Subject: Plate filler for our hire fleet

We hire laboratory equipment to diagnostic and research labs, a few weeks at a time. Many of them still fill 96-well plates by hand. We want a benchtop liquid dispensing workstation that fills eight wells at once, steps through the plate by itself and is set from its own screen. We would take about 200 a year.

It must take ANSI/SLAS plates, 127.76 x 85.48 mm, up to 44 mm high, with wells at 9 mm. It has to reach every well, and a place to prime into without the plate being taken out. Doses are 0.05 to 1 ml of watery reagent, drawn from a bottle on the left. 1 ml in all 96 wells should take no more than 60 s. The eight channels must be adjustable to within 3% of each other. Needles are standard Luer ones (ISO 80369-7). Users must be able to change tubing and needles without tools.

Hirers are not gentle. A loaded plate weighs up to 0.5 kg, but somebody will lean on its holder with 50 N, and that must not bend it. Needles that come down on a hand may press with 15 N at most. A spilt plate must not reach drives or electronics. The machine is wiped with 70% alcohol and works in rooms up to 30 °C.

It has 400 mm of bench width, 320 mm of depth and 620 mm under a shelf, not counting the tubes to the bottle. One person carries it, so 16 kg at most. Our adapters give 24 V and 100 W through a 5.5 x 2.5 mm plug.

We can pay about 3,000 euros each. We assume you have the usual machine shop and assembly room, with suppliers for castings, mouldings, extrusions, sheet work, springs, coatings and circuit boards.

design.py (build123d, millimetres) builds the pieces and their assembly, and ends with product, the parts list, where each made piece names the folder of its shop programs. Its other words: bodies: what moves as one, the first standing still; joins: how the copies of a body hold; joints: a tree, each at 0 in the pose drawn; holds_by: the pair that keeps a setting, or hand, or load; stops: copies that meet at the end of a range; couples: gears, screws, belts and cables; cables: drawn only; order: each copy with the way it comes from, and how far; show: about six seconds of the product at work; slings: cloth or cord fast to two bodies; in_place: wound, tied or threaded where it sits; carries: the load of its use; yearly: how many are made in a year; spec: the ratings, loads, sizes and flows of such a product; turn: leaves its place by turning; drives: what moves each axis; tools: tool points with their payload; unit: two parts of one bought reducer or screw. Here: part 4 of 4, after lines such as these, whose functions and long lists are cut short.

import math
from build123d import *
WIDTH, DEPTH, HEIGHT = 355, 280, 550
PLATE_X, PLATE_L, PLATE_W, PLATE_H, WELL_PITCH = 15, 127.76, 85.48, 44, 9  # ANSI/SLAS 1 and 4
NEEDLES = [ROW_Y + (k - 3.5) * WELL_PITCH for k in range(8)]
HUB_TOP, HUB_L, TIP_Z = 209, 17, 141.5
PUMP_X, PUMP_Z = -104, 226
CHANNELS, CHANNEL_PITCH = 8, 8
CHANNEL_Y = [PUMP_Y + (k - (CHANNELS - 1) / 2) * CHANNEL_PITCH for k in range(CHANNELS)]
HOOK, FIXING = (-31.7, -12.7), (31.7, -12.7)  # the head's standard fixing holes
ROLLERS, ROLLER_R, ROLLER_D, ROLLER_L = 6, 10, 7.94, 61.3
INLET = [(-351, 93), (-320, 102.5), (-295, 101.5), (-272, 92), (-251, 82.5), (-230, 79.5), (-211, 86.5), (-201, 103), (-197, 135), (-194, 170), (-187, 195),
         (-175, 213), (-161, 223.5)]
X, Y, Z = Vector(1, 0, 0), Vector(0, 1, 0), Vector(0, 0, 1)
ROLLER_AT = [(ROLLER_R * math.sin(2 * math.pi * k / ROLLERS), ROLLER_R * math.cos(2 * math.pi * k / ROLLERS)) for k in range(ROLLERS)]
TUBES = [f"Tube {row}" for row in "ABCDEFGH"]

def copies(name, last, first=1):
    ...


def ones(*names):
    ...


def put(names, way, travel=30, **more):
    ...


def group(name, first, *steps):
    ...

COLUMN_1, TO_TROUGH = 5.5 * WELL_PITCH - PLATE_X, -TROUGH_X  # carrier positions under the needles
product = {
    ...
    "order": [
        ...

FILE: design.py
        group("rear plate", "Rear plate-1", put("Rear sleeve-1", -Y), put("Fixing sleeve-1", Y)), group("front plate", "Front plate-1", put("Front sleeve-1", Y)),
        group("pump head", "Rotor-1", *[put(f"@roller {k}", (u / ROLLER_R, 0, v / ROLLER_R)) for k, (u, v) in enumerate(ROLLER_AT, 1)],
              put(copies("Roller pin", ROLLERS), -Y, 80),
              put(ones("Bearing inner ring", "Bearing outer ring"), -Y), put(["Bearing inner ring-2", "Bearing outer ring-2"], Y),
              put("@rear plate", Y), put("Hook rod-1", -Y), put("@front plate", -Y),
              put("Pump bar-1", X), put(copies("Pump bar screw", 2), X), put("Pump bar-2", -Z), put(copies("Pump bar screw", 4, 3), -Z), put("Pump gasket-1", Y)),
        put("@pump head", -Y), put("Pump screw-1", -Y, 100), {"put": ["Short pump screw-1"], "path": [[0, -20, 0], [0, 0, -30]]},
        *[group(f"holder {k}", f"Needle holder-{k}", put(f"Nipple-{k}", Z, 10)) for k in range(1, CHANNELS + 1)],
        group("comb", "Needle bar-1", put("Comb arm-1", X), put(copies("Lap screw", 2), X), *[put(f"@holder {k}", X) for k in range(1, CHANNELS + 1)],
              put("Needle clamp-1", X), put(copies("Needle clamp screw", 2), X)),
        put("@comb", -Y, 40), put(copies("Arm screw", 2), Y),
        group("tray", "Carrier-1", put(copies("Carrier pad", 4), -Z)), put("@tray", -Y), put(copies("Carrier screw", 2), Z),
        *[put([f"Needle hub-{k}", f"Cannula-{k}"], -Z, 12) for k in range(1, CHANNELS + 1)],
        *[group(f"cartridge {k}", f"Cartridge-{k}", put(f"Trim wheel-{k}", X), put(f"Trim pin-{k}", Y, 10)) for k in range(1, CHANNELS + 1)],
        *[{"put": [f"@cartridge {k}"], "turn": {"at": [PUMP_X + HOOK[0], 0, PUMP_Z + HOOK[1]], "axis": [0, -1, 0], "angle": 45},
           "path": [[4.7, 0, -4.7], [-4, 0, -3.8], [-4, 0, -1], [-8, 0, 1], [0, 0, 12], [-110, 0, 0]]} for k in range(1, CHANNELS + 1)],
        # each tube is laid in its cartridge's slots before that is latched, and then pushed on its nipple
        *[{"put": [f"{name}-1"], "in_place": "threaded"} for name in TUBES],
        group("trough", "Trough-1", put("Drain elbow-1", Y), put("Drain plug-1", -X)), put("@trough", Z, 15),
        {"put": ["Well plate-1"], "path": [[0, 0, 7], [0, -100, 0]]},
        group("cover", "Rear cover-1", put(ones("Fan frame", "Fan rotor"), -Y), put(copies("Fan screw", 4), Y)),
        put("@cover", Y, 50), put(copies("Cover screw", 8), Y),
        put("Base cover-1", -Z), put(copies("Base cover screw", 2), -Z),
    ],
    "show": [
        {"light": True, "seconds": 0.2},
        {"move": {"carrier": TO_TROUGH}, "seconds": 1},
        {"move": {"comb": -42}, "seconds": 0.7},
        {"move": {"pump": 1080}, "seconds": 0.6, "steady": True},
        {"move": {"comb": 0}, "seconds": 0.7},
        *[step for k in range(3) for step in ({"move": {"carrier": COLUMN_1 - k * WELL_PITCH}, "seconds": 0.2 if k else 0.5},
                                              {"move": {"comb": -20}, "seconds": 0.3},
                                              {"move": {"pump": 1800 + 720 * k, "comb": -3}, "seconds": 0.4})],
        {"move": {"carrier": COLUMN_1 - 11 * WELL_PITCH, "comb": 0}, "seconds": 1.2},
    ],
    "carries": [{"on": ["Carrier-1"], "newtons": 5}],
    "spec": {"grams": 12000, "size": [None, None, HEIGHT], "volts": 24, "watts": 100,
             "flows": [{"of": "water", "bar": 1, "in": [INLET[1][0], CHANNEL_Y[0], INLET[1][1]], "out": [0, NEEDLES[0], TIP_Z + 10], "bore": 0.6}]},
}
